**Kick-off: two-wheel robot car kit for learners**

An online brand for electronics beginners wants a small two-wheel-drive robot car, sold as a kit and built at home from about age 14. Its courses need one car that can follow a line, avoid obstacles and be driven from a phone or an infrared remote. We plan for 10,000 kits a year.

What it must do:

- Follow a black line 20 mm wide on a white floor, and notice a wall 100 mm ahead.
- Take commands over Bluetooth and from a 38 kHz remote.
- Use an 8051-family controller without analogue inputs, because the lessons are written for it.
- Run on four AA cells (IEC LR6, 6 V), changed without tools, and draw 3 W in steady running.
- Carry 0.3 kg on smooth indoor floors at 0.25 m/s or more on fresh cells.
- Stay within 240 x 170 x 120 mm when built, and under 450 g without cells.

Buyers add their own sensors, and later wheel-turn counters, so leave them fixing places and access to the wheels' rotation.

The kit travels by parcel and must survive a 0.8 m drop in its box. Most returns in this trade come from beginners' mistakes, so cells put in backwards or a stalled wheel must not destroy anything. The buyer works with simple hand tools and doesn't solder. The car must meet the radio and EMC rules where it is sold.

We have machining, sheet-metal work, board assembly, printing, sheet cutting, and plastics and rubber moulding. Our usual suppliers cover castings, springs, motors, fasteners, cable and electronic modules.

## Design

**What the wheels must push**

At the brief's limits the car weighs 450 g, four cells add about 100 g and the payload 300 g: 850 g, or 8.3 N. I let the two driven wheels carry all of it in the worst case, 4.2 N each. With a rolling resistance of 0.03 on a smooth floor and a wheel radius of 32.5 mm, each wheel needs 8.3 x 0.03 x 0.0325 / 2 = 0.004 N m. Steady running is easy, so stalls and handling decide the strength.

**Where the third support goes**

Balancing on two wheels would need a motion sensor and fast control, too much for a first lesson. A fixed skid drags and catches on tile joints. I choose a bought swivel caster with a 25 mm roller at the stern. When the car reverses, the roller swings round its 11 mm trail and nudges the stern sideways. I accept that.

The cells sit 27 mm ahead of the axle, so weight must lie behind it. The caster's 35 g at about 111 mm gives 3900 g mm against the cells' 2700, and the controller board also stands aft. Payload belongs behind the axle too: at the bow, 0.3 kg would tip the car.

**Speed from a lossy bridge**

A brushed size 130 motor turns at 9600 rpm on 6 V. Through 48:1 the wheel makes 200 rpm, with 0.03 N m lasting and 0.08 N m stalled. The motor driver loses about 2 V, which leaves two thirds: 133 rpm x 0.204 m / 60 = 0.45 m/s unloaded. A 120:1 box would give only 0.18 m/s, so it loses.

A small MOSFET bridge wastes less voltage, but one rated at 1.2 A would sit at its limit whenever a wheel stalls. The L298N module bears 2 A a bridge and has screw terminals that a beginner can use.

**Turning the drive through a corner**

Motors laid crosswise, in line with their wheels, use up the width. Even at 170 mm, two motors and gearboxes with their brackets leave about 11 mm between them for sensor cables and turn counters. I lay the motors lengthwise and turn the drive with a crown gear.

The teeth are 8:24, 9:36, 15:30 and 15:30 at module 0.5. All three spur pairs have centres of 11.25 mm, so two parallel axes carry every gear but the motor's pinion, in a case 22.5 high and 18.6 wide. The last mesh is the hardest worked. In a stall it carries 0.08 / 0.0075 = 10.7 N, or 10.7 / (1.9 x 0.5 x 0.29) = 39 MPa in the 15-tooth pinion. Acetal yields at about 65 MPa, so it takes that for short stalls.

The output shaft is in two pieces on one 2 mm steel pin, so the second gear can idle on a journal between them. That gear is nylon, since unlike plastics run better together. Wheel torque goes straight from the output gear into its own shaft end; the pin aligns the halves, turns the inner one and bends. Where the halves meet, the wheel's load puts about 66 N mm on it, and 66 / 0.785 = 84 MPa is low for steel, which bears about 160 MPa even when it turns under load. The shaft's free inner end has the same flats as the wheel end, for a turn counter.

At 20,000 gearboxes a year, moulding suits every gear and both ABS case halves. It asks for draft, even walls and bores that a straight core can form. The plain shaft holes in the case are the bearings. A soft strap holds the motor in its pocket.

**A deck that can change without a tool**

A moulded tub would be stiffer, but each change of sensor layout would mean changing the mould. A flat laser-cut sheet needs no tool. Aluminium would be tougher, but a loose wire or solder joint could short on it. I use 2.5 mm clear acrylic, through which the buyer can see the wiring.

The weakest section is at the cable slots, where half of the 100 mm width remains. A 3 N payload there gives 91 N mm, and 91 / 52 = 1.8 MPa.

The boards fill the deck and leave a payload no place to stand. So a shelf of the same acrylic, 98 x 26 mm, stands over the stern on four 45 mm posts. It clears the remote's receiver by 3.5 mm and leaves the radio and the switch open from above. A rubber band through two slots holds the load. The model leaves it out, so it must still be added to the kit's list. In the middle, 3 N gives 67 N mm, and 67 / 27 = 2.5 MPa. Acrylic bears about 7 MPa for long, so both sheets hold, even if the slots' ends treble the deck's 1.8 to 5.4 MPa.

The load sits 118.5 mm behind the axle. When the car reverses, the caster's roller swings to 99.5 mm and the load hangs 19 mm beyond it. With the 34 g shelf that makes 334 x 19 = 6300 g mm. The car and its cells, centred some 20 mm behind the axle, hold against it with 470 x 79 = 37,000, so the bow stays down.

Each gearcase bears against the deck's underside. Two acrylic T brackets hang from the deck, and two M3 x 30 screws clamp them to the case. Their low heads stay 1.75 mm from the rim. The tyre clears the deck by 2 mm, which keeps the car 150 mm wide.

**Wheels a beginner can push on**

A solid rubber wheel would be heavy, and bare ABS would slip. I stretch a hollow rubber tyre over a moulded five-spoke rim. The flats in the hub drive it, and only four short crush ribs grip. I estimate 80 N to press it home, still to be tested.

**Eyes, radio and one board of our own**

The line sensors hang 46.4 mm apart, so a centred 20 mm line leaves 13 mm on each side before a sensor sees it. Their lenses stand 13 mm over the floor. That clears tile joints but is near the far end of such a sensor's range. The obstacle sensors look ahead from 82 mm apart, and a thin chair leg can pass between them. A third sensor, hung under the deck from the spare holes amid the bow, would narrow that gap, but the controller's four sensor inputs are taken and it would need a fifth; the client has still to say whether the courses need it.

The controller has no analogue inputs, so each sensor decides by its own comparator and trimmer. Sensors, driver and radio are bought as assembled modules. The radio stands upright in a socket and sets the height of 103 mm.

Only the controller board is ours. It puts a 2.6 A resettable fuse and two back-to-back MOSFETs in the supply; one switches, the other blocks a wholly reversed battery. A step-up converter holds the logic's supply while the motors pull the cells down.

**Cables that stay off moving parts**

Four three-wire ribbons drop through the deck slots and run forward between the gearmotors. A six-wire ribbon arches from controller to driver. Power runs in 22 AWG wire. No cable crosses a wheel or the caster.

**Who builds what**

We assemble the gearmotors, solder their leads, fit the tyres and populate the controller. The buyer fits the posts, hangs the brackets, bolts in the gearmotors, then fits caster, battery holder, boards, sensors, plugs, payload shelf and wheels. The caster's upper screws lie under the controller, so they go in first. To remove a gearmotor, pull the wheel, release its two leads at the driver and undo two screws.

**Check against the brief**

- Size: met, 215 x 150 x 103 mm over sensors, tyres and antenna, within 240 x 170 x 120.
- Mass: met, about 405 g of the 450 g allowed without cells, payload shelf included.
- Speed with payload: met by calculation on fresh cells, where 0.25 m/s is asked: about 0.45 x (1 - 0.004 / 0.053) = 0.42 m/s with the L298N and 0.3 m/s at half duty with the bridge that must replace it. It falls as the cells run down.
- Payload of 0.3 kg: met by calculation, on the shelf over the stern. A metal load there stands close behind the radio's antenna and may weaken it, to be tested. Any opaque load also shades the remote's receiver from steeply above, to be tested too.
- 3 W: missed. The motors take 2 x 0.25 A x 6 V = 3.0 W, and the electronics up to 0.21 A more, 4.3 W in all. The L298N must give way to a MOSFET module with screw terminals and 2 A a bridge: at half duty that takes 2 x 0.25 A x 3 V + 1.3 W = 2.8 W, to be measured since the 0.25 A is an estimate, and still gives about 0.3 m/s, but it costs more.
- Line and wall sensing: to be tested, the line sensors' height first.
- Bluetooth, infrared and 8051 control: provided for; function to be tested.
- Cells changed without tools: met, the holder is open above.
- Reversed cells and stalls: missed, because of the stalls. The circuit guards against four reversed cells, to be tested. A single one would be charged by the other three and could burst, so two stops beside each of the holder's plus contacts keep a flat cell end 0.6 mm away. The pip of a cell put in rightly is at least 1 mm high and still reaches, with 0.4 mm to spare. A stalled motor's 1.2 A passes the 2.6 A fuse and can burn the winding, so each motor needs its own resettable fuse. It is to be chosen with the new bridge, since half duty also halves the stalled current, and tested. The model that follows has neither that bridge nor these fuses yet, and both hold up its release.
- Buyer's tools: met, screwdrivers, a 2 mm key and a grip for the nuts; no soldering.
- Additions: met for sensors, with spare holes and slots. The free shaft ends take turn counters, but the deck has no free hole beside them to fix a counter's sensor. Such holes must be added, and the fit beside the cables is to be tested.
- Parcel drop: to be tested. Acrylic is brittle, so the deck needs flat support in the box.
- Radio and EMC: to be tested, with brushed motors the likely source of noise. Suppression capacitors across their tags aren't in the model yet and must be added first.

design.py (build123d, millimetres) builds the pieces and their assembly, and ends with product, the parts list, where each made piece names the folder of its shop programs. Its other words: bodies: what moves as one, the first standing still; joins: how the copies of a body hold; joints: a tree, each at 0 in the pose drawn; couples: gears, screws, belts and cables; rolls: how it runs on the floor; cables: drawn only; order: each copy with the way it comes from, and how far; show: about six seconds of the product at work; along: threaded on before the wire is fixed; carries: the load of its use; yearly: how many are made in a year; spec: the ratings, loads, sizes and flows of such a product; drives: what moves each axis; tools: tool points with their payload; tolerances: datums, sizes and fits that matter, by piece. Part 1 of 3:

FILE: design.py
"""Two-wheel smart robot car. x: to the car's left, y: to the stern, z: up; the origin is on the floor under the axle."""

from math import acos, cos, degrees, pi, radians, sin, tan

from build123d import *


LENGTH, WIDTH, HEIGHT = 215, 150, 118
SIDES = (1, -1)  # left, right
ON_BASE = (Align.CENTER, Align.CENTER, Align.MIN)
DRAFT, SHUT_OFF = 0.6, 3
M3, M3_HOLE, M3_TAP_DRILL = 3, 3.2, 2.5

# Wheel
TYRE_R, TYRE_W, SIDEWALL_R, TREAD_DEPTH = 32.5, 26, 28.8, 0.9
TYRE_WALL, BEAD_STRETCH = 2.4, 0.5
TREAD_PITCHES, BLOCK_L, BLOCK_SKEW = 20, 8, 4.5
CHEVRON_Z, SHOULDER_Z = (0.6, 5.6), (7, 12.3)
RIM_R, RIM_W, FLANGE_T, BED_R, BARREL_R = 25.7, 25, 1.6, 23.8, 22.3
SPOKES, SPOKE_TIP_W, SPOKE_ROOT_R, SPOKE_BACK, SPOKE_FACE = 5, 5.6, 9.4, 8, 11.3
LEDGE_R, LEDGE_T, DIMPLE_R, RIB_T = 20.5, 1.3, 15, 1.2
BOWL_R, BOWL_FLOOR, CAP_R, HUB_R, HUB_END = 9, 7, 5, 4.3, -17.2
SOCKET_PLAY, SOCKET_GRIP, GRIP_L, GRIP_W = 0.06, 0.1, 3.3, 0.4  # only four crush ribs at the socket's inner end grip, so that a hand puts the wheel on
WHEEL_X, WHEEL_TURN = (WIDTH - TYRE_W) / 2, 32

# Gearmotor, size TT: x toward the motor, z along the output shaft toward the wheel
CASE_H, CASE_W, CASE_WALL, CASE_CORNER, CASE_END, SLEEVE_END = 22.5, 18.6, 1.25, 4, 26.4, 38
CASE_X = 34.3
FIXING_X, FIXING_PITCH, FIXING_D = 21.5, 17.5, 3.1
CASE_SCREWS = [(23.4, side * 4.9) for side in SIDES]
CASE_PEGS = [(-8.6, side * 8.6) for side in SIDES]
SCREW_SEAT, PEG_D, PEG_L = 7.5, 1.6, 2
LUG_X, LUG_L, LUG_W, STRAP_W, STRAP_T, STRAP_STRETCH = 32.5, 2.6, 4, 9, 1, 0.5  # stretched, the strap presses the motor home with about 7 N
SHAFT_D, SHAFT_FLATS, SHAFT_SPAN, FLAT_L, STUB_FLANGE = 5.4, 3.7, 37, 8.2, 1.2
PIN_D, PIN_RUN, PIN_SNUG, PIN_TIGHT, SHAFT_CORE = 2, 2.1, 1.97, 1.94, 1.5  # snug in ABS, tight in acetal
GEAR_PIN_L, GEAR_PIN_Z, SHAFT_PIN_L, SHAFT_PIN_Z, PIN_SPARE = 18, -8.2, 20, -9, 0.8  # an ISO 2338 pin may be 0.5 too long: it bottoms at one end only
BORE_BAND, GRIP_BAND = 0.035, 0.04  # plus or minus, on the pressed bores and on the wheel's seat
JOURNAL_D, JOURNAL_RUN, JOURNAL_BORE = 3.5, 3.65, 2.04  # of the stub shaft, under the second gear
MODULE, PRESSURE, ADDENDUM, DEDENDUM, BACKLASH, SHIFT = 0.5, radians(20), 0.95, 1.25, 0.1, 0.3
MOTOR_TEETH, CROWN_TEETH, CROWN_PINION, SECOND_TEETH, STAGE_PINION, STAGE_TEETH = 8, 24, 9, 36, 15, 30  # 48:1
CENTRES = MODULE * (STAGE_PINION + STAGE_TEETH) / 2
END_PLAY = 0.15
CROWN_Z, SECOND_Z, THIRD_Z, OUTPUT_Z = -4, -1, 3.3, 5.6  # the back of each gear
GEAR_T, CROWN_RING, PINION_L, PINION_GAP = 1.9, (5.9, 7.3), 4, 5.5
CASE_INSIDE = CASE_W / 2 - CASE_WALL
SOCKET_FLOOR = CASE_X + SHAFT_SPAN / 2 - WHEEL_X
MOTOR_D, MOTOR_FLATS, CAN_L, MOTOR_L, MOTOR_NOSE, MOTOR_SHAFT_L, MOTOR_BOSS, MOTOR_BOSS_D = 20, 15, 20, 25, 6, 9.5, 2, 10  # size 130
TAG_OFFSET, TAG_L = 7, 3.5

# Deck
SHEET = 2.5
DECK_UNDER = TYRE_R + CASE_H / 2
DECK_TOP = DECK_UNDER + SHEET
NOSE_Y = -81
STERN_Y, STERN_CORNER_Y, DECK_HALF = NOSE_Y + LENGTH, 130, 50
BOW_Y, BOW_KNEE, WING_TIP = -70.5, (36, -67), (73.5, -38.5)
WHEEL_BAY_X, WHEEL_BAY_Y = 47, 33
BOW_PITCH, BOW_ROWS, SPARE_D = 5.8, (-65, -59), 3
# Spare holes
SPARE_HOLES = [*((k * BOW_PITCH, BOW_ROWS[0]) for k in (1, 3)), *((k * BOW_PITCH, BOW_ROWS[1]) for k in (1, 3, 5, 6, 7)), (58.5, -52.5),
               *((x, -42.5) for x in (46, 51, 56)), *((41, y) for y in (-41, -35.5, -30)), (35, -1), *((44.5, y) for y in range(75, 103, 9))]
SPARE_SLOTS = [((47, -53.5), (66, -43)), ((29, -54), (35.5, -54)), ((36, 94), (36, 115))]
WIRE_HOLE, WIRE_HOLE_D = (38, -17), 10
WIRE_SLOT_Y, WIRE_SLOTS = 62, ((16, 10, 6, 90), (31.5, 19, 7, 0))  # x, length, width, angle; each passes a plug, and half the deck's width stays
BRACKET_W, BRACKET_HEAD, BRACKET_FOOT, SLOT_PLAY = 10, (15, 3), 4.3, 0.4
BRACKET_XS = [CASE_X + way * (CASE_W + SHEET) / 2 for way in (1, -1)]
POST_AF, SHORT_POST, LONG_POST, POST_CHAMFER, LONG_POST_THREAD = 4.7, 10, 20, 0.2, 6
# Payload shelf, over the stern: behind the radio and the switch, and above the remote receiver
SHELF_POST, SHELF_Y, SHELF_SIZE, SHELF_HOLES, SHELF_SLOT_X, SHELF_SLOT_L = 45, 118.5, (98, 26), (89, 15), 36, 14
SHELF_Z = DECK_TOP + SHELF_POST

# Caster, a bought unit
CASTER_TOP, TRAIL, ROLLER_R, ROLLER_W = DECK_UNDER - SHORT_POST, 11, 12.5, 13
CASTER_Y = STERN_Y - TRAIL - ROLLER_R
CASTER_HOLES, PLATE_SIZE, PLATE_T, GROOVE_DEPTH = (30, 23), (38, 31), 1.5, 0.8
BALLS, BALL_D, TRACK_R, TRACK_GROOVE_R, RACE_T, RIDGE_H = 16, 3, 8.5, 1.7, 0.8, 1
RIVET_D, RIVET_SHOULDER, RIVET_HEAD, RIVET_PLAY, SWIVEL_FLOAT = 4, 5.5, (8, 1.8), 0.2, 0.15  # both rivets are set against their shoulders, which keep the play
FORK_T, FORK_GAP, FORK_BEND, FORK_TOP, FORK_EYE_R = 1.5, 14, 1.5, (-8, 9), 6
BALL_Z = CASTER_TOP - PLATE_T + GROOVE_DEPTH - BALL_D / 2
FORK_Z = BALL_Z - BALL_D / 2 - RACE_T
KING_SHOULDER_L, AXLE_SHOULDER_L = CASTER_TOP + SWIVEL_FLOAT - FORK_Z - RACE_T, FORK_GAP + FORK_T

# Battery holder, a bought unit, for four IEC LR6 (AA) cells, 14.5 x 49.2 to 50.5
TRAY_W, TRAY_L, TRAY_H, TRAY_Y, TRAY_FLOOR, END_WALL, SIDE_WALL = 63, 58, 15, -27, 1.6, 1.5, 1.2
CELL_D, BAY_PITCH, DIVIDER_T, LOW_WALL, CLIP_L, CLIP_WRAP, SLIT = 14.5, 15.3, 0.8, 7, 12, 35, 1.2
BAYS = [(k - 1.5) * BAY_PITCH for k in range(4)]
CELL_Z = TRAY_FLOOR + CELL_D / 2
EYELETS = [(-1, 0), (-1, 2), (-1, 3), (1, 1), (1, 2), (1, 3)]  # end wall (-1: bow) and bay
PLUS_EYELETS = [(-1, 0), (1, 1), (-1, 2), (1, 3)]
EYELET_D, EYELET_FLANGE, EYELET_RECESS, RECESS_D = 2.8, (5.8, 0.6), 0.6, 8
TAIL_SLOTS, TAIL_SLOT = [(-1, 0, 6.5), (1, -BAY_PITCH, 8), (1, BAY_PITCH, 8)], (2.2, 7)  # end wall, x, z
HORN_L, HORN_H, RAMP_W = 8, 13.5, 4
TRAY_SCREW_HOLE, LEAD_X, LEAD_Z = 3.6, 17.1, 2.8
STOP_X, STOP_W, STOP_RISE = 4.3, 2, 0.6  # beside each plus eyelet: a pip, 5.5 wide and 1 high, passes between the stops, a flat cell end doesn't
SPRING_WIRE, SPRING_EYE_R, SPRING_PITCH = 0.6, 1.75, 2.5  # 10.6 free, 3.5 to 4.8 behind a cell, with 6.6 to 4.4 N; the turns nest with 0.2 to spare
SPRING_COILS = [(180, 3.5, 0), *((180, 5.1 - 0.4 * k, SPRING_PITCH) for k in range(8)), (180, 1.9, 0)]  # angle, radius, pitch
LINK_SPRING = [(270, SPRING_EYE_R, 0), (0, BAY_PITCH, 0), *SPRING_COILS]  # an angle of 0: a straight of that length
END_SPRING = [(270, SPRING_EYE_R, 0), *SPRING_COILS]

# Boards: the controller is the kit's own, its circuit; driver, sensors and radio are stock modules, bought assembled
PCB, PITCH, TERMINAL_PITCH, HEADER_PIN, HEADER_H, PIN_RISE, PLUG_L, PLUG_SET = 1.6, 2.54, 5, 0.64, 2.5, 4.5, 14, 1.8
BOARD_Z = DECK_TOP + SHORT_POST
LINE_Z = DECK_UNDER - LONG_POST - PCB
DRIVER_Y, DRIVER_SIZE, DRIVER_HOLES = 34.5, (43, 43), (37, 37)
CONTROLLER_Y, CONTROLLER_SIZE, CONTROLLER_HOLES = 101, (80, 58), (73, 51)
SENSOR_SIZE, SENSOR_MIDDLE = (14, 30), -7  # the origin is the post's hole
LINE_POST, OBSTACLE_POST = (4 * BOW_PITCH, BOW_ROWS[1]), (41, -51)
RADIO_SIZE, RADIO_SOCKET_H = (15, 37), 8.5  # the usual HC-06 carrier; its foot is level with the top of a standard 2.54 socket
REMOTE_SOCKET_H, REMOTE_LEGS, MOUTH_Z, BOARD_CORNER = 11.5, 11, 3.6, 1.5
SINK_W, SINK_D, SINK_H, SINK_FIN, SINK_FINS, SINK_WEB, SINK_Y = 23, 15.5, 24, 1.2, (3, 7.1), 2, -12
SINK_FRONT, SINK_PAD, TAB_T, TAB_HOLE_Z, TAB_TO_LEADS = 9, 4.5, 1.6, 17.5, 9.6  # Multiwatt 15
MODULE_SIZE, MODULE_T, MODULE_PITCH, MODULE_LAND = (13, 27), 0.8, 1.5, (2, 0.9)  # HC-06
ANTENNA_RIM, ANTENNA_TRACK, ANTENNA_FEED, ANTENNA_FOLDS, ANTENNA_PITCH, ANTENNA_DEPTH = 0.6, 0.5, 5.4, 7, 1.1, 2.8


def row(count, pitch=PITCH, y=0):
    return [((k - (count - 1) / 2) * pitch, y) for k in range(count)]


def corners(size, y=0):
    return [(a * size[0] / 2, y + b * size[1] / 2) for b in (-1, 1) for a in (-1, 1)]


# The HC-06's 34 edge pads: from the antenna down the left side, along the foot, and up the right side
MODULE_SIDE = [MODULE_PITCH * k + 1.8 - MODULE_SIZE[1] / 2 for k in range(13)]
MODULE_PADS = [*((-MODULE_SIZE[0] / 2, y) for y in reversed(MODULE_SIDE)), *row(8, MODULE_PITCH, -MODULE_SIZE[1] / 2), *((MODULE_SIZE[0] / 2, y) for y in MODULE_SIDE)]
# On it: the radio chip, the crystal, and two rows of chip parts
MODULE_PARTS = [((5, 5, 0.9), [(0, -2)]), ((3.2, 2.5, 0.7), [(2.8, 3.6)]), ((1, 0.5, 0.5), row(6, 1.6, 6)), ((0.5, 1, 0.5), [(-3.5, y) for y in (4.2, 2.2, 0.2)])]
# Leads of the soldered parts, from pin 1 on, and the holes that they take
LEADS = {
    "terminal 2": (row(2, TERMINAL_PITCH), 1.3), "terminal 3": (row(3, TERMINAL_PITCH), 1.3),
    "row 2": (row(2), 1), "row 3": (row(3), 1), "row 4": (row(4), 1), "row 6": (row(6), 1), "wires": (row(3, TERMINAL_PITCH), 1),
    "trimmer": ([(-PITCH, 0), (0, PITCH), (PITCH, 0)], 0.8), "switch": (row(3, 2.5, -2.5) + row(3, 2.5, 2.5), 1),
    "reflex": (corners((5.5, PITCH)), 0.9), "lamp": (row(2), 0.9), "surface": ([], 0),
    "bridge": ([((7 - k) * PITCH / 2, -2 * PITCH * (k % 2)) for k in range(15)], 1),
}
# Where they stand on each board: leads, x, y, angle
SENSOR_PARTS = {"J1": ("row 3", 0, 6, 0), "RV1": ("trimmer", -3.1, -8.4, 0), "U1": ("surface", 3.4, -7.8, 0)}
LINE_PARTS = {**SENSOR_PARTS, "J1": ("row 4", *SENSOR_PARTS["J1"][1:]), "U2": ("reflex", 0, -18.8, 0)}
OBSTACLE_PARTS = {**SENSOR_PARTS, "D1": ("lamp", 3.2, -17, 0), "Q1": ("lamp", -3.2, -17, 0)}
DRIVER_PARTS = {"U1": ("bridge", 0, SINK_Y + TAB_TO_LEADS, 0), "J1": ("terminal 3", 7.8, 17.3, 180), "J2": ("terminal 2", 17.3, 6.8, 90),
                "J3": ("terminal 2", -17.3, 6.8, -90), "J4": ("row 6", -8, 15, 0), "C1": ("surface", 8.7, 4.6, 90), "C2": ("surface", -8.7, 4.6, 90),
                "U2": ("surface", 0, 6, 0), "J5": ("row 2", 9, 11.2, 0)}  # the regulator U2 and its jumper J5
CONTROLLER_PARTS = {"J1": ("terminal 2", 35.6, -13.5, 90), "J2": ("wires", 7.8, -26, 0), "SW1": ("switch", 35, -2.8, 90), "J3": ("row 6", -12, -16, 0),
                    "J4": ("row 3", 28, -24, 0), "J5": ("row 3", 19, -24, 0), "J6": ("row 3", 6.5, -20, 0), "J7": ("row 3", -13, -25, 0),
                    "J8": ("row 4", -26.5, -10.5, 90), "U3": ("row 3", -17, 12.5, 0)}
RADIO_PARTS = {"J1": ("row 4", 0, 2 - RADIO_SIZE[1] / 2, 180), "A1": ("surface", 0, (RADIO_SIZE[1] - MODULE_SIZE[1]) / 2, 0)}
DIODE_X, DIODE_Y, DIODE_PITCH = 17.3, -7.2, 3.75
DIODES = [(s * DIODE_X, DIODE_Y + along) for s in SIDES for along, _ in row(4, DIODE_PITCH)]
CHIP_PART = (0.8, 1.6, 0.5)  # size 0603
SENSOR_CHIP_PARTS = [*row(5, 2.6, -13.2), *row(2, 10.6, -1.3), *row(2, 10.6, 1.9)]  # resistors and capacitors, two lamps, their resistors
RADIO_CHIP_PARTS, RADIO_REGULATOR = [*row(2, 10, -10.6), *row(5, 2.5, -13.8)], (0, -10.6)

UPPER_POSTS = [*corners(DRIVER_HOLES, DRIVER_Y), *corners(CONTROLLER_HOLES, CONTROLLER_Y), *((s * OBSTACLE_POST[0], OBSTACLE_POST[1]) for s in SIDES)]
CASTER_POSTS = corners(CASTER_HOLES, CASTER_Y)
SHELF_POSTS = corners(SHELF_HOLES, SHELF_Y)
LINE_POSTS = [(s * LINE_POST[0], LINE_POST[1]) for s in SIDES]
TRAY_SCREWS = [(x, TRAY_Y) for x in BAYS[1:3]]


def polar(r, angle):
    return (r * cos(radians(angle)), r * sin(radians(angle)))


def level(z):
    return Plane.XY.offset(z)


# ---------------------------------------------------------------- chassis

def make_deck():
    with BuildPart() as deck:
        with BuildSketch() as plan:
            with BuildLine():
                bow = ThreePointArc((-BOW_KNEE[0], BOW_KNEE[1]), (0, BOW_Y), BOW_KNEE)
                ThreePointArc((-DECK_HALF, STERN_CORNER_Y), (0, STERN_Y), (DECK_HALF, STERN_CORNER_Y))
                wing = TangentArc(BOW_KNEE, WING_TIP, tangent=bow % 1)
                ramp = WHEEL_BAY_Y - (DECK_HALF - WHEEL_BAY_X)
                side = Polyline(WING_TIP, (DECK_HALF, WING_TIP[1]), (DECK_HALF, -WHEEL_BAY_Y), (WHEEL_BAY_X, -ramp), (WHEEL_BAY_X, ramp),
                                (DECK_HALF, WHEEL_BAY_Y), (DECK_HALF, STERN_CORNER_Y))
                mirror([*wing.edges(), *side.edges()], Plane.YZ)
            make_face()
            fillet([v for v in plan.vertices() if abs(v.X) > DECK_HALF - 1 and (v.Y < -WHEEL_BAY_Y - 1 or v.Y > WHEEL_BAY_Y + 1)], 1)
            with Locations(*UPPER_POSTS, *CASTER_POSTS, *LINE_POSTS, *SHELF_POSTS):
                Circle(M3_HOLE / 2, mode=Mode.SUBTRACT)
            with Locations(*TRAY_SCREWS):
                Circle(TRAY_SCREW_HOLE / 2, mode=Mode.SUBTRACT)
            with Locations(*((0, y) for y in BOW_ROWS), *((s * x, y) for s in SIDES for x, y in SPARE_HOLES)):
                Circle(SPARE_D / 2, mode=Mode.SUBTRACT)
            for x, length, width, angle in WIRE_SLOTS:
                with Locations(*((s * x, WIRE_SLOT_Y) for s in SIDES)):
                    SlotOverall(length, width, rotation=angle, mode=Mode.SUBTRACT)
            for s in SIDES:
                for (x0, y0), (x1, y1) in SPARE_SLOTS:
                    SlotCenterPoint((s * (x0 + x1) / 2, (y0 + y1) / 2), (s * x1, y1), SPARE_D, mode=Mode.SUBTRACT)
                with Locations((s * WIRE_HOLE[0], WIRE_HOLE[1])):
                    Circle(WIRE_HOLE_D / 2, mode=Mode.SUBTRACT)
                # A notch for the outer bracket, and a slot for the inner one with a nick that keeps its upper nut from turning
                with Locations((s * (BRACKET_XS[0] + SHEET / 2), FIXING_X)):
                    Rectangle(2 * SHEET + SLOT_PLAY, BRACKET_W + SLOT_PLAY, mode=Mode.SUBTRACT)
                with Locations((s * BRACKET_XS[1], FIXING_X)):
                    Rectangle(SHEET + SLOT_PLAY, BRACKET_W + SLOT_PLAY, mode=Mode.SUBTRACT)
                with Locations((s * (BRACKET_XS[1] - SHEET), FIXING_X)):
                    Rectangle(SHEET + 0.6, 2.8, mode=Mode.SUBTRACT)
        extrude(amount=SHEET)
    return deck.part


def make_motor_bracket():
    """A T that hangs by its head from the deck; the origin lies between its two holes"""
    neck, foot = CASE_H / 2 + SHEET, -FIXING_PITCH / 2 - BRACKET_FOOT
    with BuildPart() as bracket:
        with BuildSketch() as plan:
            with Locations((0, foot)):
                Rectangle(BRACKET_W, neck - foot, align=(Align.CENTER, Align.MIN))
            with Locations((0, neck)):
                Rectangle(*BRACKET_HEAD, align=(Align.CENTER, Align.MIN))
            heights = plan.vertices().group_by(Axis.Y)
            fillet(heights[0] + heights[-1], 1)
            with GridLocations(0, FIXING_PITCH, 1, 2):
                Circle(M3_HOLE / 2, mode=Mode.SUBTRACT)
        extrude(amount=SHEET)
    return bracket.part


def hexagon_post(length, thread):
    with BuildPart() as post:
        with BuildSketch():
            RegularPolygon(POST_AF / 2, 6, major_radius=False)
        extrude(amount=length)
        with BuildSketch(Plane.XZ):
            r, run = POST_AF / 2, 1
            Polygon((0, 0), (r, 0), (r + run, run / 2), (r + run, length - run / 2), (r, length), (0, length), align=None)
        revolve(axis=Axis.Z, mode=Mode.INTERSECT)
        Cylinder(M3_TAP_DRILL / 2, length, align=ON_BASE, mode=Mode.SUBTRACT)
        with Locations(Plane.XY.reverse(), level(length)):
            CounterSinkHole(M3 / 2, M3 / 2 + POST_CHAMFER, thread, 90)
    return post.part


def make_short_post():
    return hexagon_post(SHORT_POST, SHORT_POST)


def make_long_post():
    return hexagon_post(LONG_POST, LONG_POST_THREAD)


def make_shelf_post():
    return hexagon_post(SHELF_POST, LONG_POST_THREAD)


def make_payload_shelf():
    """A rubber band through the two slots holds the load."""
    with BuildPart() as shelf:
        with BuildSketch():
            RectangleRounded(*SHELF_SIZE, 3)
            with Locations(*corners(SHELF_HOLES)):
                Circle(M3_HOLE / 2, mode=Mode.SUBTRACT)
            with Locations(*((s * SHELF_SLOT_X, 0) for s in SIDES)):
                SlotOverall(SHELF_SLOT_L, SPARE_D, rotation=90, mode=Mode.SUBTRACT)
        extrude(amount=SHEET)
    return shelf.part


# ---------------------------------------------------------------- gearmotor

def two_flats(d, flats):
    """A circle cut to two flats across y."""
    with BuildSketch() as section:
        Circle(d / 2)
        Rectangle(d + 1, flats, mode=Mode.INTERSECT)
    return section.sketch


def spur_teeth(teeth, shift=0):
    """An involute wheel with a tooth on +x."""
    pitch_r = MODULE * teeth / 2
    base_r, tip_r, root_r = pitch_r * cos(PRESSURE), pitch_r + MODULE * (ADDENDUM + shift), pitch_r - MODULE * (DEDENDUM - shift)
    foot_r = max(base_r, root_r)

    def half_tooth(r):
        roll = acos(min(base_r / r, 1))
        return degrees((pi / 2 + 2 * shift * tan(PRESSURE)) / teeth - BACKLASH / 4 / pitch_r + tan(PRESSURE) - PRESSURE - tan(roll) + roll)

    with BuildSketch() as wheel:
        with BuildLine():
            for k in range(teeth):
                at, step = 360 * k / teeth, 360 / teeth
                for hand in (-1, 1):
                    ThreePointArc(*(polar(r, at + hand * half_tooth(r)) for r in (foot_r, (foot_r + tip_r) / 2, tip_r)))
                    if foot_r > root_r:
                        Line(*(polar(r, at + hand * half_tooth(foot_r)) for r in (root_r, foot_r)))
                Line(polar(tip_r, at - half_tooth(tip_r)), polar(tip_r, at + half_tooth(tip_r)))
                Line(polar(root_r, at + half_tooth(foot_r)), polar(root_r, at + step - half_tooth(foot_r)))
        make_face()
    return wheel.sketch


def make_pinion():
    with BuildPart() as pinion:
        extrude(spur_teeth(MOTOR_TEETH, SHIFT), PINION_L, dir=(0, 0, 1))
        with Locations(Plane.XY.reverse()):
            CounterSinkHole(PIN_TIGHT / 2, PIN_TIGHT / 2 + 0.2, PINION_L, 60)
    return pinion.part


def make_crown_gear():
    """Face teeth for the motor's pinion round a spur pinion; their pressure angle grows outward."""
    ratio = CROWN_TEETH / MOTOR_TEETH
    pinion_r = MODULE * MOTOR_TEETH / 2
    datum = -CROWN_Z - pinion_r - SHIFT * MODULE
    root, tip = datum - DEDENDUM * MODULE, datum + ADDENDUM * MODULE
    with BuildPart() as tooth:
        for r in CROWN_RING:
            lean, rolling_r = acos(pinion_r * cos(PRESSURE) * ratio / r), r / ratio
            half_pinion = (pi / 2 + 2 * SHIFT * tan(PRESSURE)) / MOTOR_TEETH + tan(PRESSURE) - PRESSURE - tan(lean) + lean
            half = rolling_r * (pi / MOTOR_TEETH - half_pinion) - BACKLASH / 2
            widths = [(min(max(half - (z + CROWN_Z + rolling_r) * tan(lean), 0.08), 0.8 * pi * r / CROWN_TEETH), z) for z in (root - 0.05, tip)]
            with BuildSketch(Plane.YZ.offset(r)):
                Polygon(*widths, *((-w, z) for w, z in reversed(widths)), align=None)
        loft(ruled=True)
    with BuildPart() as gear:
        Cylinder(CROWN_RING[1] + 0.2, root, align=ON_BASE)
        with PolarLocations(0, CROWN_TEETH):
            add(tooth.part)
        extrude(spur_teeth(CROWN_PINION, SHIFT), SECOND_Z + GEAR_T + 0.5 - CROWN_Z, dir=(0, 0, 1))
        Cylinder(1.75, THIRD_Z - END_PLAY - CROWN_Z, align=ON_BASE)
        with Locations(Plane.XY.reverse()):
            CounterSinkHole(PIN_RUN / 2, PIN_RUN / 2 + 0.3, CASE_W, 90)
    return gear.part


def compound_gear(teeth, shift, height, bore):
    with BuildPart() as gear:
        extrude(spur_teeth(teeth, shift), GEAR_T, dir=(0, 0, 1))
        extrude(spur_teeth(STAGE_PINION), height, dir=(0, 0, 1))
        with Locations(Plane.XY.reverse()):
            CounterSinkHole(bore / 2, bore / 2 + 0.3, height, 90)
    return gear.part


def make_second_gear():
    return compound_gear(SECOND_TEETH, -SHIFT, OUTPUT_Z - END_PLAY - SECOND_Z, JOURNAL_RUN)


def make_third_gear():
    return compound_gear(STAGE_TEETH, 0, CASE_INSIDE - END_PLAY - THIRD_Z, PIN_RUN)


def shaft_end(start, pin_end):
    """One end of the TT shaft, 5.4 with flats of 3.7, from start to its tip, with the seat of the steel pin."""
    tip = SHAFT_SPAN / 2
    with BuildPart() as shaft:
        with Locations((0, 0, start)):
            Cylinder(SHAFT_D / 2, tip - FLAT_L - start, align=ON_BASE)
        extrude(level(tip) * two_flats(SHAFT_D, SHAFT_FLATS), -FLAT_L)
        chamfer(shaft.edges().group_by(Axis.Z)[-1], 0.3)
        with Locations((0, 0, pin_end)):
            Cone(SHAFT_CORE / 2 - 0.1, SHAFT_CORE / 2, tip - pin_end, align=ON_BASE, mode=Mode.SUBTRACT)
        with Locations(level(start).reverse()):
            CounterSinkHole(PIN_TIGHT / 2, PIN_TIGHT / 2 + 0.3, pin_end - start, 90)
    return shaft.part


def make_output_gear():
    with BuildPart() as gear:
        extrude(level(OUTPUT_Z) * spur_teeth(STAGE_TEETH), GEAR_T, dir=(0, 0, 1))
        with Locations((0, 0, OUTPUT_Z)):
            Cylinder(3.6, CASE_INSIDE - END_PLAY - OUTPUT_Z, align=ON_BASE)  # thrust collar
        with Locations((0, 0, OUTPUT_Z)):
            Cylinder(SHAFT_FLATS / 2, CASE_W, mode=Mode.SUBTRACT)
        add(shaft_end(OUTPUT_Z, SHAFT_PIN_Z + SHAFT_PIN_L + PIN_SPARE))
    return gear.part


def make_stub_shaft():
    """The inner end of the output shaft. The second gear runs on its journal, and the output gear is pressed up to the journal's end, which sets the shaft's length."""
    hub = END_PLAY - SECOND_Z
    with BuildPart() as stub:
        with BuildSketch(level(CASE_INSIDE - END_PLAY)):
            Circle(4)
            Circle(SHAFT_FLATS / 2, mode=Mode.SUBTRACT)
        extrude(amount=-STUB_FLANGE)
        add(shaft_end(hub, -SHAFT_PIN_Z))
        with BuildSketch(Plane.XZ):  # draft on the hub
            Polygon((SHAFT_D / 2 - 0.1, hub), (SHAFT_D / 2, hub), (SHAFT_D / 2, CASE_INSIDE - END_PLAY - STUB_FLANGE), align=None)
        revolve(axis=Axis.Z, mode=Mode.SUBTRACT)
        with Locations((0, 0, -OUTPUT_Z)):
            Cylinder(JOURNAL_D / 2, OUTPUT_Z + hub + 0.5, align=ON_BASE)
        with Locations(level(-OUTPUT_Z).reverse()):
            CounterSinkHole(JOURNAL_BORE / 2, JOURNAL_BORE / 2 + 0.15, OUTPUT_Z + hub + 0.5, 60)
    return stub.part


def case_plan(inset):
    with BuildSketch() as plan:
        with Locations((inset - CASE_H / 2, 0)):
            Rectangle(CASE_H / 2 + CASE_END - 2 * inset, CASE_H - 2 * inset, align=(Align.MIN, Align.CENTER))
        fillet(plan.vertices().group_by(Axis.X)[0], CASE_CORNER - inset)
    return plan.sketch


def motor_pocket(grow, start, end):
    """The motor's section, grown, above the parting and between two places along x."""
    with BuildPart() as pocket:
        extrude(Plane.YZ.offset(start) * two_flats(MOTOR_D + 2 * grow, MOTOR_FLATS + 2 * grow), end - start, dir=(1, 0, 0))
        split(bisect_by=Plane.XY)
    return pocket.part


def case_half():
    """What both halves share: open at z = 0, the floor above, with the motor's sleeve and a lug for the strap."""
    fixings = [(FIXING_X, s * FIXING_PITCH / 2) for s in SIDES]
    with BuildPart() as room:
        extrude(case_plan(CASE_WALL), CASE_INSIDE, taper=DRAFT)
        for places, r in ((fixings, 2.7), (CASE_SCREWS, 2), (CASE_PEGS, 1.7)):
            with Locations(*places):
                Cone(r, r + 0.1, CASE_INSIDE, align=ON_BASE, mode=Mode.SUBTRACT)
        with BuildSketch():  # the corners behind the bosses are filled
            for (x0, y0), (x1, y1) in zip(fixings, CASE_SCREWS):
                Polygon((x0, y0), (x1, y1), (CASE_END, y1), (CASE_END, y0 * 1.3), (x0, y0 * 1.3), align=None)
        extrude(amount=CASE_INSIDE, dir=(0, 0, 1), taper=-DRAFT, mode=Mode.SUBTRACT)
    with BuildPart() as half:
        extrude(case_plan(0), CASE_W / 2, taper=DRAFT)
        fillet(half.edges().group_by(Axis.Z)[-1], 0.5)
        add(motor_pocket(CASE_WALL - 0.1, CASE_END - 0.5, SLEEVE_END))
        split(bisect_by=Plane.YZ.rotated((0, -DRAFT, 0)).offset(SLEEVE_END), keep=Keep.BOTTOM)
        with BuildPart(mode=Mode.SUBTRACT):  # the motor bears on the upper edge of its drafted seat
            add(motor_pocket(0.05, CASE_END - 1, SLEEVE_END))
            split(bisect_by=Plane((CASE_END, 0, MOTOR_FLATS / 2), z_dir=(1, 0, -tan(radians(DRAFT)))))
        add(room.part, mode=Mode.SUBTRACT)
        with Locations((CASE_END, 0, 0)):
            Cylinder(MOTOR_NOSE / 2 + 0.05, 4 * CASE_WALL, rotation=(0, 90, 0), mode=Mode.SUBTRACT)
        with Locations((LUG_X, 0, MOTOR_FLATS / 2 + 1)):
            Box(LUG_L, LUG_W, 1.6, align=ON_BASE)
        with Locations(*fixings):
            Cone(FIXING_D / 2 + 0.1, FIXING_D / 2, CASE_W / 2, align=ON_BASE, mode=Mode.SUBTRACT)
        Cylinder(SHAFT_D / 2 + 0.1, CASE_W, mode=Mode.SUBTRACT)
    return half.part


def make_gear_case():
    """The inner half: it holds the gear pin, two pegs and the screws' threads, and has the eye at its nose."""
    boss_top = END_PLAY - CROWN_Z
    with BuildPart() as case:
        add(case_half())
        with Locations((CENTRES, 0, boss_top)):
            Cone(2, 2.1, CASE_INSIDE - boss_top, align=ON_BASE)
        with Locations(Plane((CENTRES, 0, boss_top), z_dir=(0, 0, -1))):
            CounterSinkHole(PIN_SNUG / 2, PIN_SNUG / 2 + 0.3, -GEAR_PIN_Z - boss_top, 90)
        with BuildSketch():
            with Locations((-CASE_H / 2 - 2.25, 0)):
                Rectangle(5.5, 5)
            with Locations((-CASE_H / 2 - 2.5, 0)):
                Circle(1.4, mode=Mode.SUBTRACT)
        extrude(amount=2.4, taper=DRAFT)
        with Locations(*((x, y, -PEG_L) for x, y in CASE_PEGS)):
            Cone(PEG_D / 2 - 0.15, PEG_D / 2, PEG_L, align=ON_BASE)
        with Locations(*CASE_SCREWS):
            Cylinder(0.8, 6, align=ON_BASE, mode=Mode.SUBTRACT)
    return case.part


def make_gear_cover():
    """The outer half: the screws' heads lie sunk under the bracket, and the gear pin ends in a boss."""
    pin_end = GEAR_PIN_Z + GEAR_PIN_L + PIN_SPARE
    with BuildPart() as cover:
        add(case_half())
        with Locations((CENTRES, 0, CASE_W / 2)):
            Cone(2.1, 2, pin_end + 1 - CASE_W / 2, align=ON_BASE)
        with Locations(Plane((CENTRES, 0, CASE_INSIDE), z_dir=(0, 0, -1))):
            CounterSinkHole(PIN_D / 2 + 0.03, PIN_D / 2 + 0.3, pin_end - CASE_INSIDE, 90)
        with Locations(*CASE_PEGS):
            Cone(PEG_D / 2 + 0.05, PEG_D / 2, PEG_L + 0.5, align=ON_BASE, mode=Mode.SUBTRACT)
        with Locations(*((x, y, SCREW_SEAT - 1) for x, y in CASE_SCREWS)):
            Cone(2.7, 2.8, CASE_INSIDE + 0.3 - SCREW_SEAT + 1, align=ON_BASE)
        with Locations(*((x, y, CASE_W / 2) for x, y in CASE_SCREWS)):
            CounterBoreHole(1.1, 2, CASE_W / 2 - SCREW_SEAT, CASE_W / 2)
    return cover.part


STRAP_KNEE = CASE_END + MOTOR_L + MOTOR_BOSS - SLEEVE_END


def strap_path(reach):
    """What the taut strap wraps: the motor's rear boss, the edges of its end cap, and the sleeve."""
    sleeve = MOTOR_FLATS / 2 + CASE_WALL - 0.05
    half = [(MOTOR_BOSS_D / 2, 0), (MOTOR_FLATS / 2, MOTOR_BOSS + 0.55), (sleeve, STRAP_KNEE), (sleeve, reach)]
    with BuildSketch() as section:
        Polygon(*half, *((-x, z) for x, z in reversed(half)), align=None)
        fillet(section.vertices().group_by(Axis.Y)[1], 1)
    return section.sketch


def make_motor_strap():
    """A soft band, moulded to its taut shape, that hooks on both lugs; z runs from the motor's rear boss toward the gears."""
    lug = CASE_END + MOTOR_L + MOTOR_BOSS - LUG_X
    with BuildPart() as strap:
        with BuildSketch(Plane.XZ):
            offset(strap_path(2 * lug), STRAP_T)
            add(strap_path(2 * lug), mode=Mode.SUBTRACT)
        extrude(amount=STRAP_W / 2, both=True)
        split(bisect_by=level(lug + 4), keep=Keep.BOTTOM)
        Cylinder(1.5, 4 * STRAP_T, mode=Mode.SUBTRACT)
        with Locations((0, 0, lug - 0.2 - STRAP_STRETCH)):
            Box(CASE_H, LUG_W + 0.4, LUG_L + 0.4, mode=Mode.SUBTRACT)
    return strap.part


def make_motor_can():
    """The size 130 can with its front bush; the shaft points along +z."""
    with BuildPart() as can:
        extrude(two_flats(MOTOR_D, MOTOR_FLATS), -CAN_L)
        extrude(level(-0.6) * two_flats(MOTOR_D - 1.2, MOTOR_FLATS - 1.2), -CAN_L, mode=Mode.SUBTRACT)
        Cylinder(MOTOR_NOSE / 2, 1.6, align=ON_BASE)
        Cylinder(PIN_D / 2 + 0.02, CAN_L, mode=Mode.SUBTRACT)
    return can.part


def make_motor_magnet():
    with BuildPart() as magnet:
        with BuildSketch(level(-3.5)):
            Circle(MOTOR_D / 2 - 0.6)
            Circle(6.7, mode=Mode.SUBTRACT)
            Rectangle(MOTOR_D, 11, align=(Align.MIN, Align.CENTER), mode=Mode.INTERSECT)
        extrude(amount=-12)
    return magnet.part


def make_motor_end_cap():
    """With its bush, two brushes and two solder tags."""
    with BuildPart() as cap:
        extrude(level(-CAN_L) * two_flats(MOTOR_D, MOTOR_FLATS), CAN_L - MOTOR_L)
        fillet(cap.edges().group_by(Axis.Z)[0], 1)
        extrude(level(-CAN_L) * two_flats(MOTOR_D - 3, MOTOR_FLATS - 3), CAN_L - MOTOR_L + 1.2, mode=Mode.SUBTRACT)
        with Locations((0, 0, -MOTOR_L - MOTOR_BOSS)):
            Cylinder(MOTOR_BOSS_D / 2, MOTOR_BOSS, align=ON_BASE)
        with Locations(*((s * TAG_OFFSET, 0, -MOTOR_L - TAG_L) for s in SIDES)):
            Box(0.4, 2, TAG_L, align=ON_BASE)
        with Locations(*((s * 2.05, 0, -CAN_L - 2) for s in SIDES)):
            Box(0.3, MOTOR_FLATS - 2, 1.5)
        Cylinder(PIN_D / 2 + 0.02, 3 * MOTOR_L, mode=Mode.SUBTRACT)
    return cap.part


def make_motor_rotor():
    """Three wound poles and the commutator on a 2 mm shaft."""
    with BuildPart() as rotor:
        with Locations((0, 0, -MOTOR_L - MOTOR_BOSS)):
            Cylinder(PIN_D / 2, MOTOR_L + MOTOR_BOSS + MOTOR_SHAFT_L, align=ON_BASE)
        with BuildSketch(level(-5)):
            Circle(6.3)
            with PolarLocations(5, 3):
                Rectangle(4, 1.8, mode=Mode.SUBTRACT)
        extrude(amount=-9)
        with PolarLocations(3, 3, start_angle=60), Locations((0, 0, -9.5)):
            Box(4, 4, 13.5)
        with Locations((0, 0, 1.3 - MOTOR_L)):
            Cylinder(1.85, MOTOR_L - 2, align=ON_BASE)
    return rotor.part


# ---------------------------------------------------------------- wheel

def make_rim():
    face, bead = RIM_W / 2, RIM_W / 2 - FLANGE_T
    with BuildPart() as rim:
        with BuildSketch(Plane.XZ) as barrel:
            Polygon((LEDGE_R, SPOKE_BACK), (BARREL_R, SPOKE_BACK), (BARREL_R + 0.3, -face), (RIM_R, -face), (RIM_R, -bead - 0.05), (BED_R, -bead), (BED_R, bead),
                    (RIM_R, bead + 0.05), (RIM_R, face), (BARREL_R + 1.3, face), (BARREL_R + 1.1, face - 0.6), (BARREL_R + 0.4, face - 0.6),
                    (BARREL_R, SPOKE_BACK + LEDGE_T), (LEDGE_R + 0.1, SPOKE_BACK + LEDGE_T), align=None)
            fillet([v for v in barrel.vertices() if abs(v.Y) > face - 0.1 and (v.X > BED_R or v.Y < 0)], 0.8)
        revolve(axis=Axis.Z)
        with BuildSketch(level(SPOKE_BACK)) as star:
            tip = BARREL_R + 0.6
            half_tip = degrees(SPOKE_TIP_W / 2 / tip)
            Polygon(*(polar(r, 360 * k / SPOKES + turn) for k in range(SPOKES) for r, turn in ((tip, -half_tip), (tip, half_tip), (SPOKE_ROOT_R, 180 / SPOKES))), align=None)
            fillet([v for v in star.vertices() if Vector(v).length < DIMPLE_R], 2.8)
        extrude(amount=SPOKE_FACE - SPOKE_BACK, taper=3)
        with BuildSketch(Plane.XZ):  # the hub and the back of the bowl
            Polygon((0, HUB_END), (HUB_R, HUB_END), (HUB_R + 0.3, BOWL_FLOOR - 1.6), (BOWL_R, BOWL_FLOOR - 1.6), (BOWL_R + 0.9, SPOKE_BACK), (0, SPOKE_BACK), align=None)
        revolve(axis=Axis.Z)
        with BuildPart(mode=Mode.PRIVATE) as rib:
            for z, thickness in ((SPOKE_BACK, RIB_T), (0, RIB_T - 0.2)):
                with BuildSketch(level(z)), Locations((HUB_R - 0.5, 0)):
                    Rectangle(BARREL_R + 0.6 - HUB_R + 0.5, thickness, align=(Align.MIN, Align.CENTER))
            loft()
        with PolarLocations(0, SPOKES):
            add(rib.part)
        with BuildSketch(Plane.XZ):  # the bowl round the hub cap
            Polygon((0, BOWL_FLOOR + 1.2), (CAP_R - 0.4, BOWL_FLOOR + 1.2), (CAP_R, BOWL_FLOOR), (BOWL_R - 1.2, BOWL_FLOOR), (BOWL_R, SPOKE_FACE), (0, SPOKE_FACE), align=None)
        revolve(axis=Axis.Z, mode=Mode.SUBTRACT)
        with Locations(level(BOWL_FLOOR)), PolarLocations(6.4, SPOKES, start_angle=180 / SPOKES):
            Cone(0.7, 0.6, 0.8, align=ON_BASE)
        with Locations(level(SPOKE_FACE)), PolarLocations(DIMPLE_R, SPOKES):
            Cone(0.6, 1, 1, mode=Mode.SUBTRACT)
        # The socket slips over the TT shaft, is driven by its flats, grips its end and stops on its tip
        extrude(level(HUB_END) * two_flats(SHAFT_D + SOCKET_PLAY, SHAFT_FLATS + SOCKET_PLAY), SOCKET_FLOOR - HUB_END, mode=Mode.SUBTRACT)
        with BuildSketch(level(SOCKET_FLOOR)):  # crush ribs
            for turn in (0, 90):
                Rectangle(SHAFT_D + 1, GRIP_W, rotation=turn)
            add(two_flats(SHAFT_D - SOCKET_GRIP, SHAFT_FLATS - SOCKET_GRIP), mode=Mode.SUBTRACT)
        extrude(amount=-GRIP_L)
        chamfer(rim.faces().sort_by(Axis.Z)[0].inner_wires()[0].edges(), 0.4)
        with Locations((0, 0, SOCKET_FLOOR)):
            Cone(1.5, 1.3, BOWL_FLOOR - 0.6 - SOCKET_FLOOR, align=ON_BASE, mode=Mode.SUBTRACT)
    return rim.part


def tyre_section(inset):
    """The crown, sunk by inset, with its round shoulders, down to the rim's flanges."""
    crown, side, shoulder = TYRE_R - inset, TYRE_W / 2, CHEVRON_Z[1] + 0.4
    with BuildSketch() as section:
        with BuildLine():
            Line((crown, -shoulder), (crown, shoulder))
            wall = [TangentArc((crown, shoulder), (SIDEWALL_R, side), tangent=(0, 1)), Line((SIDEWALL_R, side), (RIM_R + 0.05, RIM_W / 2))]
            mirror([edge for line in wall for edge in line.edges()], Plane.XZ)
            Line((RIM_R + 0.05, -RIM_W / 2), (RIM_R + 0.05, RIM_W / 2))
        make_face()
    return section.sketch


def make_tyre():
    """A hollow shell whose two beads are stretched into the rim's bed."""
    bead, inside = RIM_W / 2 - FLANGE_T, TYRE_R - TREAD_DEPTH - TYRE_WALL
    with BuildPart() as blocks:
        with BuildSketch(Plane.YZ.offset(RIM_R + 2)):
            for s in SIDES:
                for (z0, z1), lead, skew in ((CHEVRON_Z, -BLOCK_SKEW / 2, BLOCK_SKEW), (SHOULDER_Z, 0, 0)):
                    outline = [(lead - BLOCK_L / 2, s * z0), (lead + BLOCK_L / 2, s * z0), (lead + skew + BLOCK_L / 2, s * z1), (lead + skew - BLOCK_L / 2, s * z1)]
                    Polygon(*outline[::s], align=None)
        extrude(amount=TYRE_R - RIM_R, dir=(1, 0, 0))
        revolve(Plane.XZ.rotated((0, 0, -30)) * tyre_section(0), Axis.Z, 60, mode=Mode.INTERSECT)
    with BuildPart() as tyre:
        with BuildSketch(Plane.XZ):
            add(tyre_section(TREAD_DEPTH))
            with Locations((BED_R - BEAD_STRETCH, 0)):
                Rectangle(3, 2 * bead, align=(Align.MIN, Align.CENTER))
        revolve(axis=Axis.Z)
        with PolarLocations(0, TREAD_PITCHES):
            add(blocks.part)
        with BuildSketch(Plane.XZ) as hollow:
            half = [(BARREL_R, bead - TYRE_WALL), (RIM_R, bead - TYRE_WALL), (RIM_R + 1.3, bead), (inside - 1.5, bead), (inside, bead - 4)]
            Polygon(*((r, -z) for r, z in half), *reversed(half), align=None)
        revolve(axis=Axis.Z, mode=Mode.SUBTRACT)
    return tyre.part


# ---------------------------------------------------------------- caster

def plate_face(lift, far, near=0):
    """The section under one face of the caster plate, with the ball groove; lift 0 is the underside."""
    crest_r, foot_r = BALL_D / 2 + 0.7 + lift, 2 * PLATE_T - lift
    centre = GROOVE_DEPTH - BALL_D / 2 - 0.7
    slope = acos((foot_r + lift - centre) / (crest_r + foot_r))
    run = (crest_r + foot_r) * sin(slope)
    with BuildSketch() as section:
        with BuildLine():
            meets = [(TRACK_R + s * crest_r * sin(slope), centre + crest_r * cos(slope)) for s in (-1, 1)]
            TangentArc((TRACK_R - run, lift), meets[0], tangent=(1, 0))
            ThreePointArc(meets[0], (TRACK_R, GROOVE_DEPTH + lift), meets[1])
            TangentArc((TRACK_R + run, lift), meets[1], tangent=(-1, 0))
            Polyline((TRACK_R + run, lift), (far, lift), (far, -10), (near, -10), (near, lift), (TRACK_R - run, lift))
        make_face()
    return section.sketch


def make_caster_plate():
    with BuildPart() as plate:
        revolve(Plane.XZ * plate_face(PLATE_T, PLATE_SIZE[0]), Axis.Z)
        revolve(Plane.XZ * plate_face(0, PLATE_SIZE[0]), Axis.Z, mode=Mode.SUBTRACT)
        with BuildSketch():
            RectangleRounded(*PLATE_SIZE, 4)
            Circle((RIVET_SHOULDER + RIVET_PLAY) / 2, mode=Mode.SUBTRACT)
            with Locations(*corners(CASTER_HOLES)):
                Circle(M3_HOLE / 2 + 0.1, mode=Mode.SUBTRACT)
        extrude(amount=5, both=True, mode=Mode.INTERSECT)
    return plate.part


def make_caster_race():
    """A pressed cup whose track lies between its lip and a raised ridge."""
    centre = Vector(TRACK_R, RACE_T + TRACK_GROOVE_R)
    with BuildPart() as race:
        with BuildSketch(Plane.XZ):
            with BuildLine():
                ends = []
                for lift, turn in ((RACE_T, 205), (0, 218)):
                    r = TRACK_GROOVE_R + RACE_T - lift
                    track = ThreePointArc(*(centre + Vector(polar(r, a)) for a in (0, 270, turn)))
                    foot = RIVET_SHOULDER / 2 + 2 - lift / 2
                    Polyline(track @ 1, (foot + 1.5, RIDGE_H + lift), (foot, lift), (RIVET_D / 2, lift))
                    ends.append((track @ 0, (RIVET_D / 2, lift)))
                for upper, lower in zip(*ends):
                    Line(upper, lower)
            make_face()
        revolve(axis=Axis.Z)
    return race.part


def fork_leg():
    """One leg seen from the side: along the trail, and down from the fork's top."""
    bent = -FORK_T - FORK_BEND
    with BuildSketch() as leg:
        with BuildLine():
            eye, front, rear = (TRAIL, ROLLER_R - FORK_Z), 212, 18
            spots = [Vector(eye) + Vector(polar(FORK_EYE_R, a)) for a in (front, 290, rear)]
            ThreePointArc(*spots)
            Polyline(spots[0], (FORK_TOP[0], bent - FORK_T), (FORK_TOP[0], 0), (FORK_TOP[1], 0), (FORK_TOP[1], bent - FORK_T), spots[2])
        make_face()
        with Locations(eye):
            Circle(RIVET_D / 2, mode=Mode.SUBTRACT)
    return leg.sketch


def make_caster_fork():
    with BuildPart() as fork:
        for grow, mode in ((FORK_T, Mode.ADD), (0, Mode.SUBTRACT)):
            with BuildSketch(Plane.XZ) as section:
                with Locations((0, grow - FORK_T)):
                    Rectangle(FORK_GAP + 2 * grow, FORK_Z, align=(Align.CENTER, Align.MAX))
                fillet(section.vertices().group_by(Axis.Y)[-1], FORK_BEND + grow)
            extrude(amount=2 * TRAIL, both=True, mode=mode)
        extrude(Plane.YZ * fork_leg(), FORK_GAP, both=True, mode=Mode.INTERSECT)
        Cylinder(RIVET_D / 2, 4 * FORK_T, mode=Mode.SUBTRACT)
        with Locations(Plane.YZ), Locations((TRAIL, ROLLER_R - FORK_Z)):  # the axle's shoulder passes through one leg and stops on the other
            Cylinder(RIVET_SHOULDER / 2, FORK_GAP, align=ON_BASE, mode=Mode.SUBTRACT)
    return fork.part


def make_caster_roller():
    bore = (RIVET_SHOULDER + RIVET_PLAY) / 2
    half, web, hub, tread = ROLLER_W / 2, 1, bore + 2, ROLLER_R - 2.4
    with BuildPart() as roller:
        with BuildSketch(Plane.XZ) as section:
            with BuildLine():
                crown = ThreePointArc((ROLLER_R - 0.7, -half + 0.5), (ROLLER_R, 0), (ROLLER_R - 0.7, half - 0.5))
                side = Polyline(crown @ 1, (tread + 0.2, half - 0.5), (tread, web), (hub, web), (hub - 0.2, half), (bore + 0.1, half), (bore, 0))
                mirror(side.edges(), Plane.XZ)
            make_face()
            fillet(section.vertices().group_by(Axis.X)[-1], 0.8)
        revolve(axis=Axis.Z)
    return roller.part


def shoulder_rivet(shoulder, grip):
    """As set: the head stands on z = 0, and the tail clamps only the grip beyond the shoulder."""
    head_r, head_h = RIVET_HEAD[0] / 2, RIVET_HEAD[1]
    with BuildPart() as rivet:
        with BuildSketch(Plane.XZ):
            with BuildLine():
                tail = -shoulder - grip
                Polyline((head_r, 0), (RIVET_SHOULDER / 2, 0), (RIVET_SHOULDER / 2, -shoulder), (RIVET_D / 2, -shoulder), (RIVET_D / 2, tail), (0.75 * RIVET_D, tail))
                TangentArc((0, head_h), (head_r, 0), tangent=(1, 0))
                TangentArc((0, tail - head_h), (0.75 * RIVET_D, tail), tangent=(1, 0))
                Line((0, head_h), (0, tail - head_h))
            make_face()
        revolve(axis=Axis.Z)
    return rivet.part


def make_king_pin():
    return shoulder_rivet(KING_SHOULDER_L, RACE_T + FORK_T)


def make_caster_axle():
    return shoulder_rivet(AXLE_SHOULDER_L, FORK_T)


# ---------------------------------------------------------------- battery holder

def tray_prism(size, places, z0, z1, taper=DRAFT):
    """Drafted blocks of one plan size."""
    with BuildPart() as prism:
        with BuildSketch(level(z0)), Locations(*places):
            Rectangle(*size)
        extrude(amount=z1 - z0, taper=taper)
    return prism.part


CLIP_YS = [s * (TRAY_L / 2 - END_WALL - SLIT - CLIP_L / 2) for s in SIDES]
CLIP_BACK = TRAY_W / 2 - SIDE_WALL
CLIP_R = CLIP_BACK - BAYS[-1]


def under_clips():
    """The room under the four clips, open through the floor."""
    lip = Vector(BAYS[-1], CELL_Z) + Vector(polar(CLIP_R, CLIP_WRAP))
    with BuildPart() as room:
        for y in CLIP_YS:
            with BuildSketch(Plane.XZ.offset(-y)):
                with BuildLine():
                    Polyline(lip, (lip.X - 0.7, 0), (CLIP_BACK + 0.1, 0), (CLIP_BACK, CELL_Z))
                    RadiusArc(lip, (CLIP_BACK, CELL_Z), CLIP_R)
                make_face()
            extrude(amount=CLIP_L / 2 + SLIT, both=True)
        with BuildSketch(Plane.YZ), Locations(*((y, 0) for y in CLIP_YS)):
            Trapezoid(CLIP_L + 1.7, TRAY_H, 90 - SHUT_OFF, align=(Align.CENTER, Align.MIN))
        extrude(amount=TRAY_W, dir=(1, 0, 0), mode=Mode.INTERSECT)
        mirror(about=Plane.YZ)
    return room.part

def end_wall_holes(end):
    """Eyelet holes with their recesses, a slot and a notch where a spring's tail passes a divider, and at the stern the leads' holes."""
    outside = Plane((0, end * TRAY_L / 2, 0), x_dir=(1, 0, 0), z_dir=(0, -end, 0))
    with BuildPart() as holes:
        with Locations(outside), Locations(*((BAYS[bay], end * CELL_Z) for wall, bay in EYELETS if wall == end)):
            Cone(RECESS_D / 2, RECESS_D / 2 - 0.1, EYELET_RECESS, align=ON_BASE)
            Cylinder(EYELET_D / 2 + 0.05, END_WALL + SPRING_WIRE + 0.1, align=ON_BASE)
        for x, z in ((x, z) for wall, x, z in TAIL_SLOTS if wall == end):
            with Locations(outside), Locations((x, end * z)):
                Box(*TAIL_SLOT, END_WALL, align=ON_BASE)
            with Locations(outside), Locations((x, end * CELL_Z + SPRING_EYE_R)):
                Box(TAIL_SLOT[0], SPRING_WIRE + 0.2, END_WALL + SPRING_WIRE + 0.1, align=ON_BASE)
        if end > 0:
            with Locations(outside), Locations(*((s * LEAD_X, LEAD_Z) for s in SIDES)):
                Cylinder(1.1, END_WALL + 0.1, align=ON_BASE)
    return holes.part


def make_battery_tray():
    inside = TRAY_L / 2 - END_WALL
    with BuildPart() as tray:
        add(tray_prism((TRAY_W, TRAY_L), [(0, 0)], 0, TRAY_H))
        fillet(tray.edges().group_by(Axis.Z)[-1].filter_by(Axis.Y), 4)
        add(tray_prism((2 * CLIP_BACK, 2 * inside), [(0, 0)], TRAY_FLOOR, TRAY_H + 1, -DRAFT), mode=Mode.SUBTRACT)
        add(tray_prism((TRAY_W + 2, 2 * inside + 0.1), [(0, 0)], LOW_WALL, TRAY_H + 1, -DRAFT), mode=Mode.SUBTRACT)
        # Clips that curl over the outer cells
        with BuildPart(mode=Mode.PRIVATE) as clips:
            for y in CLIP_YS:
                with BuildSketch(Plane.XZ.offset(-y)):
                    centre, outer = Vector(BAYS[-1], CELL_Z), CLIP_R + SIDE_WALL - 0.12
                    lip, crest = centre + Vector(polar(CLIP_R, CLIP_WRAP)), centre + Vector(polar(outer, CLIP_WRAP + 8))
                    with BuildLine():
                        Polyline(crest, lip, (lip.X, LOW_WALL - 1), (TRAY_W / 2 - 0.08, LOW_WALL - 1), (centre.X + outer, CELL_Z))
                        RadiusArc(crest, (centre.X + outer, CELL_Z), outer)
                    make_face()
                extrude(amount=CLIP_L / 2, both=True)
            mirror(about=Plane.YZ)
        add(clips.part)
        add(under_clips(), mode=Mode.SUBTRACT)
        # Dividers that rise to a horn at each end, and tie the end walls back above the springs
        with BuildPart(mode=Mode.PRIVATE) as dividers:
            add(tray_prism((DIVIDER_T + 0.15, 2 * inside + 1), row(3, BAY_PITCH), TRAY_FLOOR - 0.1, TRAY_H, 0.5))
            with BuildSketch(Plane.YZ):
                horn = [(inside - HORN_L, LOW_WALL), (inside - 0.5, HORN_H), (inside + 1, HORN_H), (inside + 1, 0)]
                Polygon(*horn[::-1], *((-y, z) for y, z in horn), align=None)
            extrude(amount=TRAY_W, both=True, mode=Mode.INTERSECT)
        add(dividers.part)
        add(tray_prism((5, 2 * SPRING_WIRE), [(BAYS[0], -inside)], TRAY_FLOOR, CELL_Z + 3.2))  # seat of the plus eyelet
        # A ramp over each plus eyelet leads the cell's pip down on to the flange
        foot, proud = CELL_Z + EYELET_FLANGE[0] / 2 + 0.1, SPRING_WIRE + EYELET_FLANGE[1] - 0.1
        for end, bay in PLUS_EYELETS:
            with BuildSketch(Plane.YZ.offset(BAYS[bay])):
                Polygon(*[(end * y, z) for y, z in ((inside - proud, foot), (inside + 0.5, foot), (inside + 0.5, TRAY_H - 0.2), (inside + 0.2, TRAY_H - 0.2))][::end], align=None)
            extrude(amount=RAMP_W / 2, both=True)
            # Two stops beside the eyelet hold off the flat end of a reversed cell; the spring's tail passes above or below them
            tip = inside + 0.08 - SPRING_WIRE - EYELET_FLANGE[1] - STOP_RISE
            for s in SIDES:
                with BuildSketch(Plane.YZ.offset(BAYS[bay] + s * STOP_X)):
                    Polygon(*[(end * y, z) for y, z in ((tip, CELL_Z - 1), (inside + 0.5, CELL_Z - 1), (inside + 0.5, CELL_Z + 1), (tip + 0.8, CELL_Z + 1), (tip, CELL_Z + 0.2))][::end], align=None)
                extrude(amount=STOP_W / 2, both=True)
        for end in SIDES:
            add(end_wall_holes(end), mode=Mode.SUBTRACT)
        with Locations(*((x, 0, TRAY_FLOOR) for x, y in TRAY_SCREWS)):
            CounterSinkHole(TRAY_SCREW_HOLE / 2 + 0.2, 3.36, TRAY_FLOOR, 90)  # ISO 10642 M3
    return tray.part


def spring_start(moves):
    """Where the wire begins: at the eye round its eyelet, heading along -y."""
    return Vector(sum(length for angle, length, pitch in moves if not angle) - SPRING_EYE_R, 0, SPRING_WIRE / 2)


def coiled_wire(moves):
    """The eye and the tail lie flat on the wall; the half turns after them rise as a cone."""
    at, heading = spring_start(moves), -90
    cone = []
    with BuildPart() as spring:
        with BuildLine():
            for angle, size, pitch in moves:
                points = [at]
                for _ in range(4):
                    turn = angle / 4
                    chord = 2 * size * sin(radians(turn / 2)) if angle else size / 4
                    at, heading = at + Vector(*polar(chord, heading + turn / 2), pitch * turn / 360), heading + turn
                    points.append(at)
                if pitch or cone:
                    cone += points[bool(cone):]
                elif angle:
                    ThreePointArc(*points[::2])
                else:
                    Line(points[0], at)
            Spline(*cone, tangents=((1, 0, 0), (*polar(1, heading), 0)), tangent_scalars=(1, 1))
        with BuildSketch(Plane(spring_start(moves), z_dir=(0, -1, 0))):
            Circle(SPRING_WIRE / 2)
        sweep()
    return spring.part


def make_link_spring():
    """A cone whose tail runs on to the plus eyelet of the next bay."""
    return coiled_wire(LINK_SPRING)


def make_end_spring():
    return coiled_wire(END_SPRING)


def make_eyelet():
    """As set: z = 0 is the wall's inner face, the flange holds a spring's eye, the roll lies in the recess."""
    r, back, flange_r, top = EYELET_D / 2, EYELET_RECESS - END_WALL, EYELET_FLANGE[0] / 2, SPRING_WIRE + EYELET_FLANGE[1]
    with BuildPart() as eyelet:
        with BuildSketch(Plane.XZ) as section:
            Polygon((r - 0.3, back - 0.7), (r + 0.9, back - 0.7), (r + 0.9, back), (r, back), (r, SPRING_WIRE), (flange_r, SPRING_WIRE),
                    (flange_r, top), (r - 0.3, top), align=None)
            ends = section.vertices().group_by(Axis.Y)
            fillet(ends[0] + ends[-1], 0.45)
        revolve(axis=Axis.Z)
        with Locations(level(back - 0.8)), PolarLocations(r + 0.6, 6):  # the roll splits into a star
            Box(1.2, 0.25, 0.8, align=ON_BASE, mode=Mode.SUBTRACT)
    return eyelet.part


# ---------------------------------------------------------------- boards

def board_corner(size):
    return BOARD_CORNER if size[0] > 20 else 0.5


def bare_board(size, middle, screws, parts):
    with BuildPart() as board:
        with BuildSketch():
            with Locations((0, middle)):
                RectangleRounded(*size, board_corner(size))
            for place in screws:
                with Locations(place):
                    Circle(M3_HOLE / 2, mode=Mode.SUBTRACT)
            for kind, x, y, angle in parts.values():
                leads, hole = LEADS[kind]
                for lead in leads:
                    with Locations(Location((x, y), angle) * Location(lead)):
                        Circle(hole / 2, mode=Mode.SUBTRACT)
        extrude(amount=PCB)
    return board.part


def make_controller_board():
    return bare_board(CONTROLLER_SIZE, 0, corners(CONTROLLER_HOLES), CONTROLLER_PARTS)


def make_driver_board():
    return bare_board(DRIVER_SIZE, 0, corners(DRIVER_HOLES), DRIVER_PARTS)


def make_line_board():
    return bare_board(SENSOR_SIZE, SENSOR_MIDDLE, [(0, 0)], LINE_PARTS)
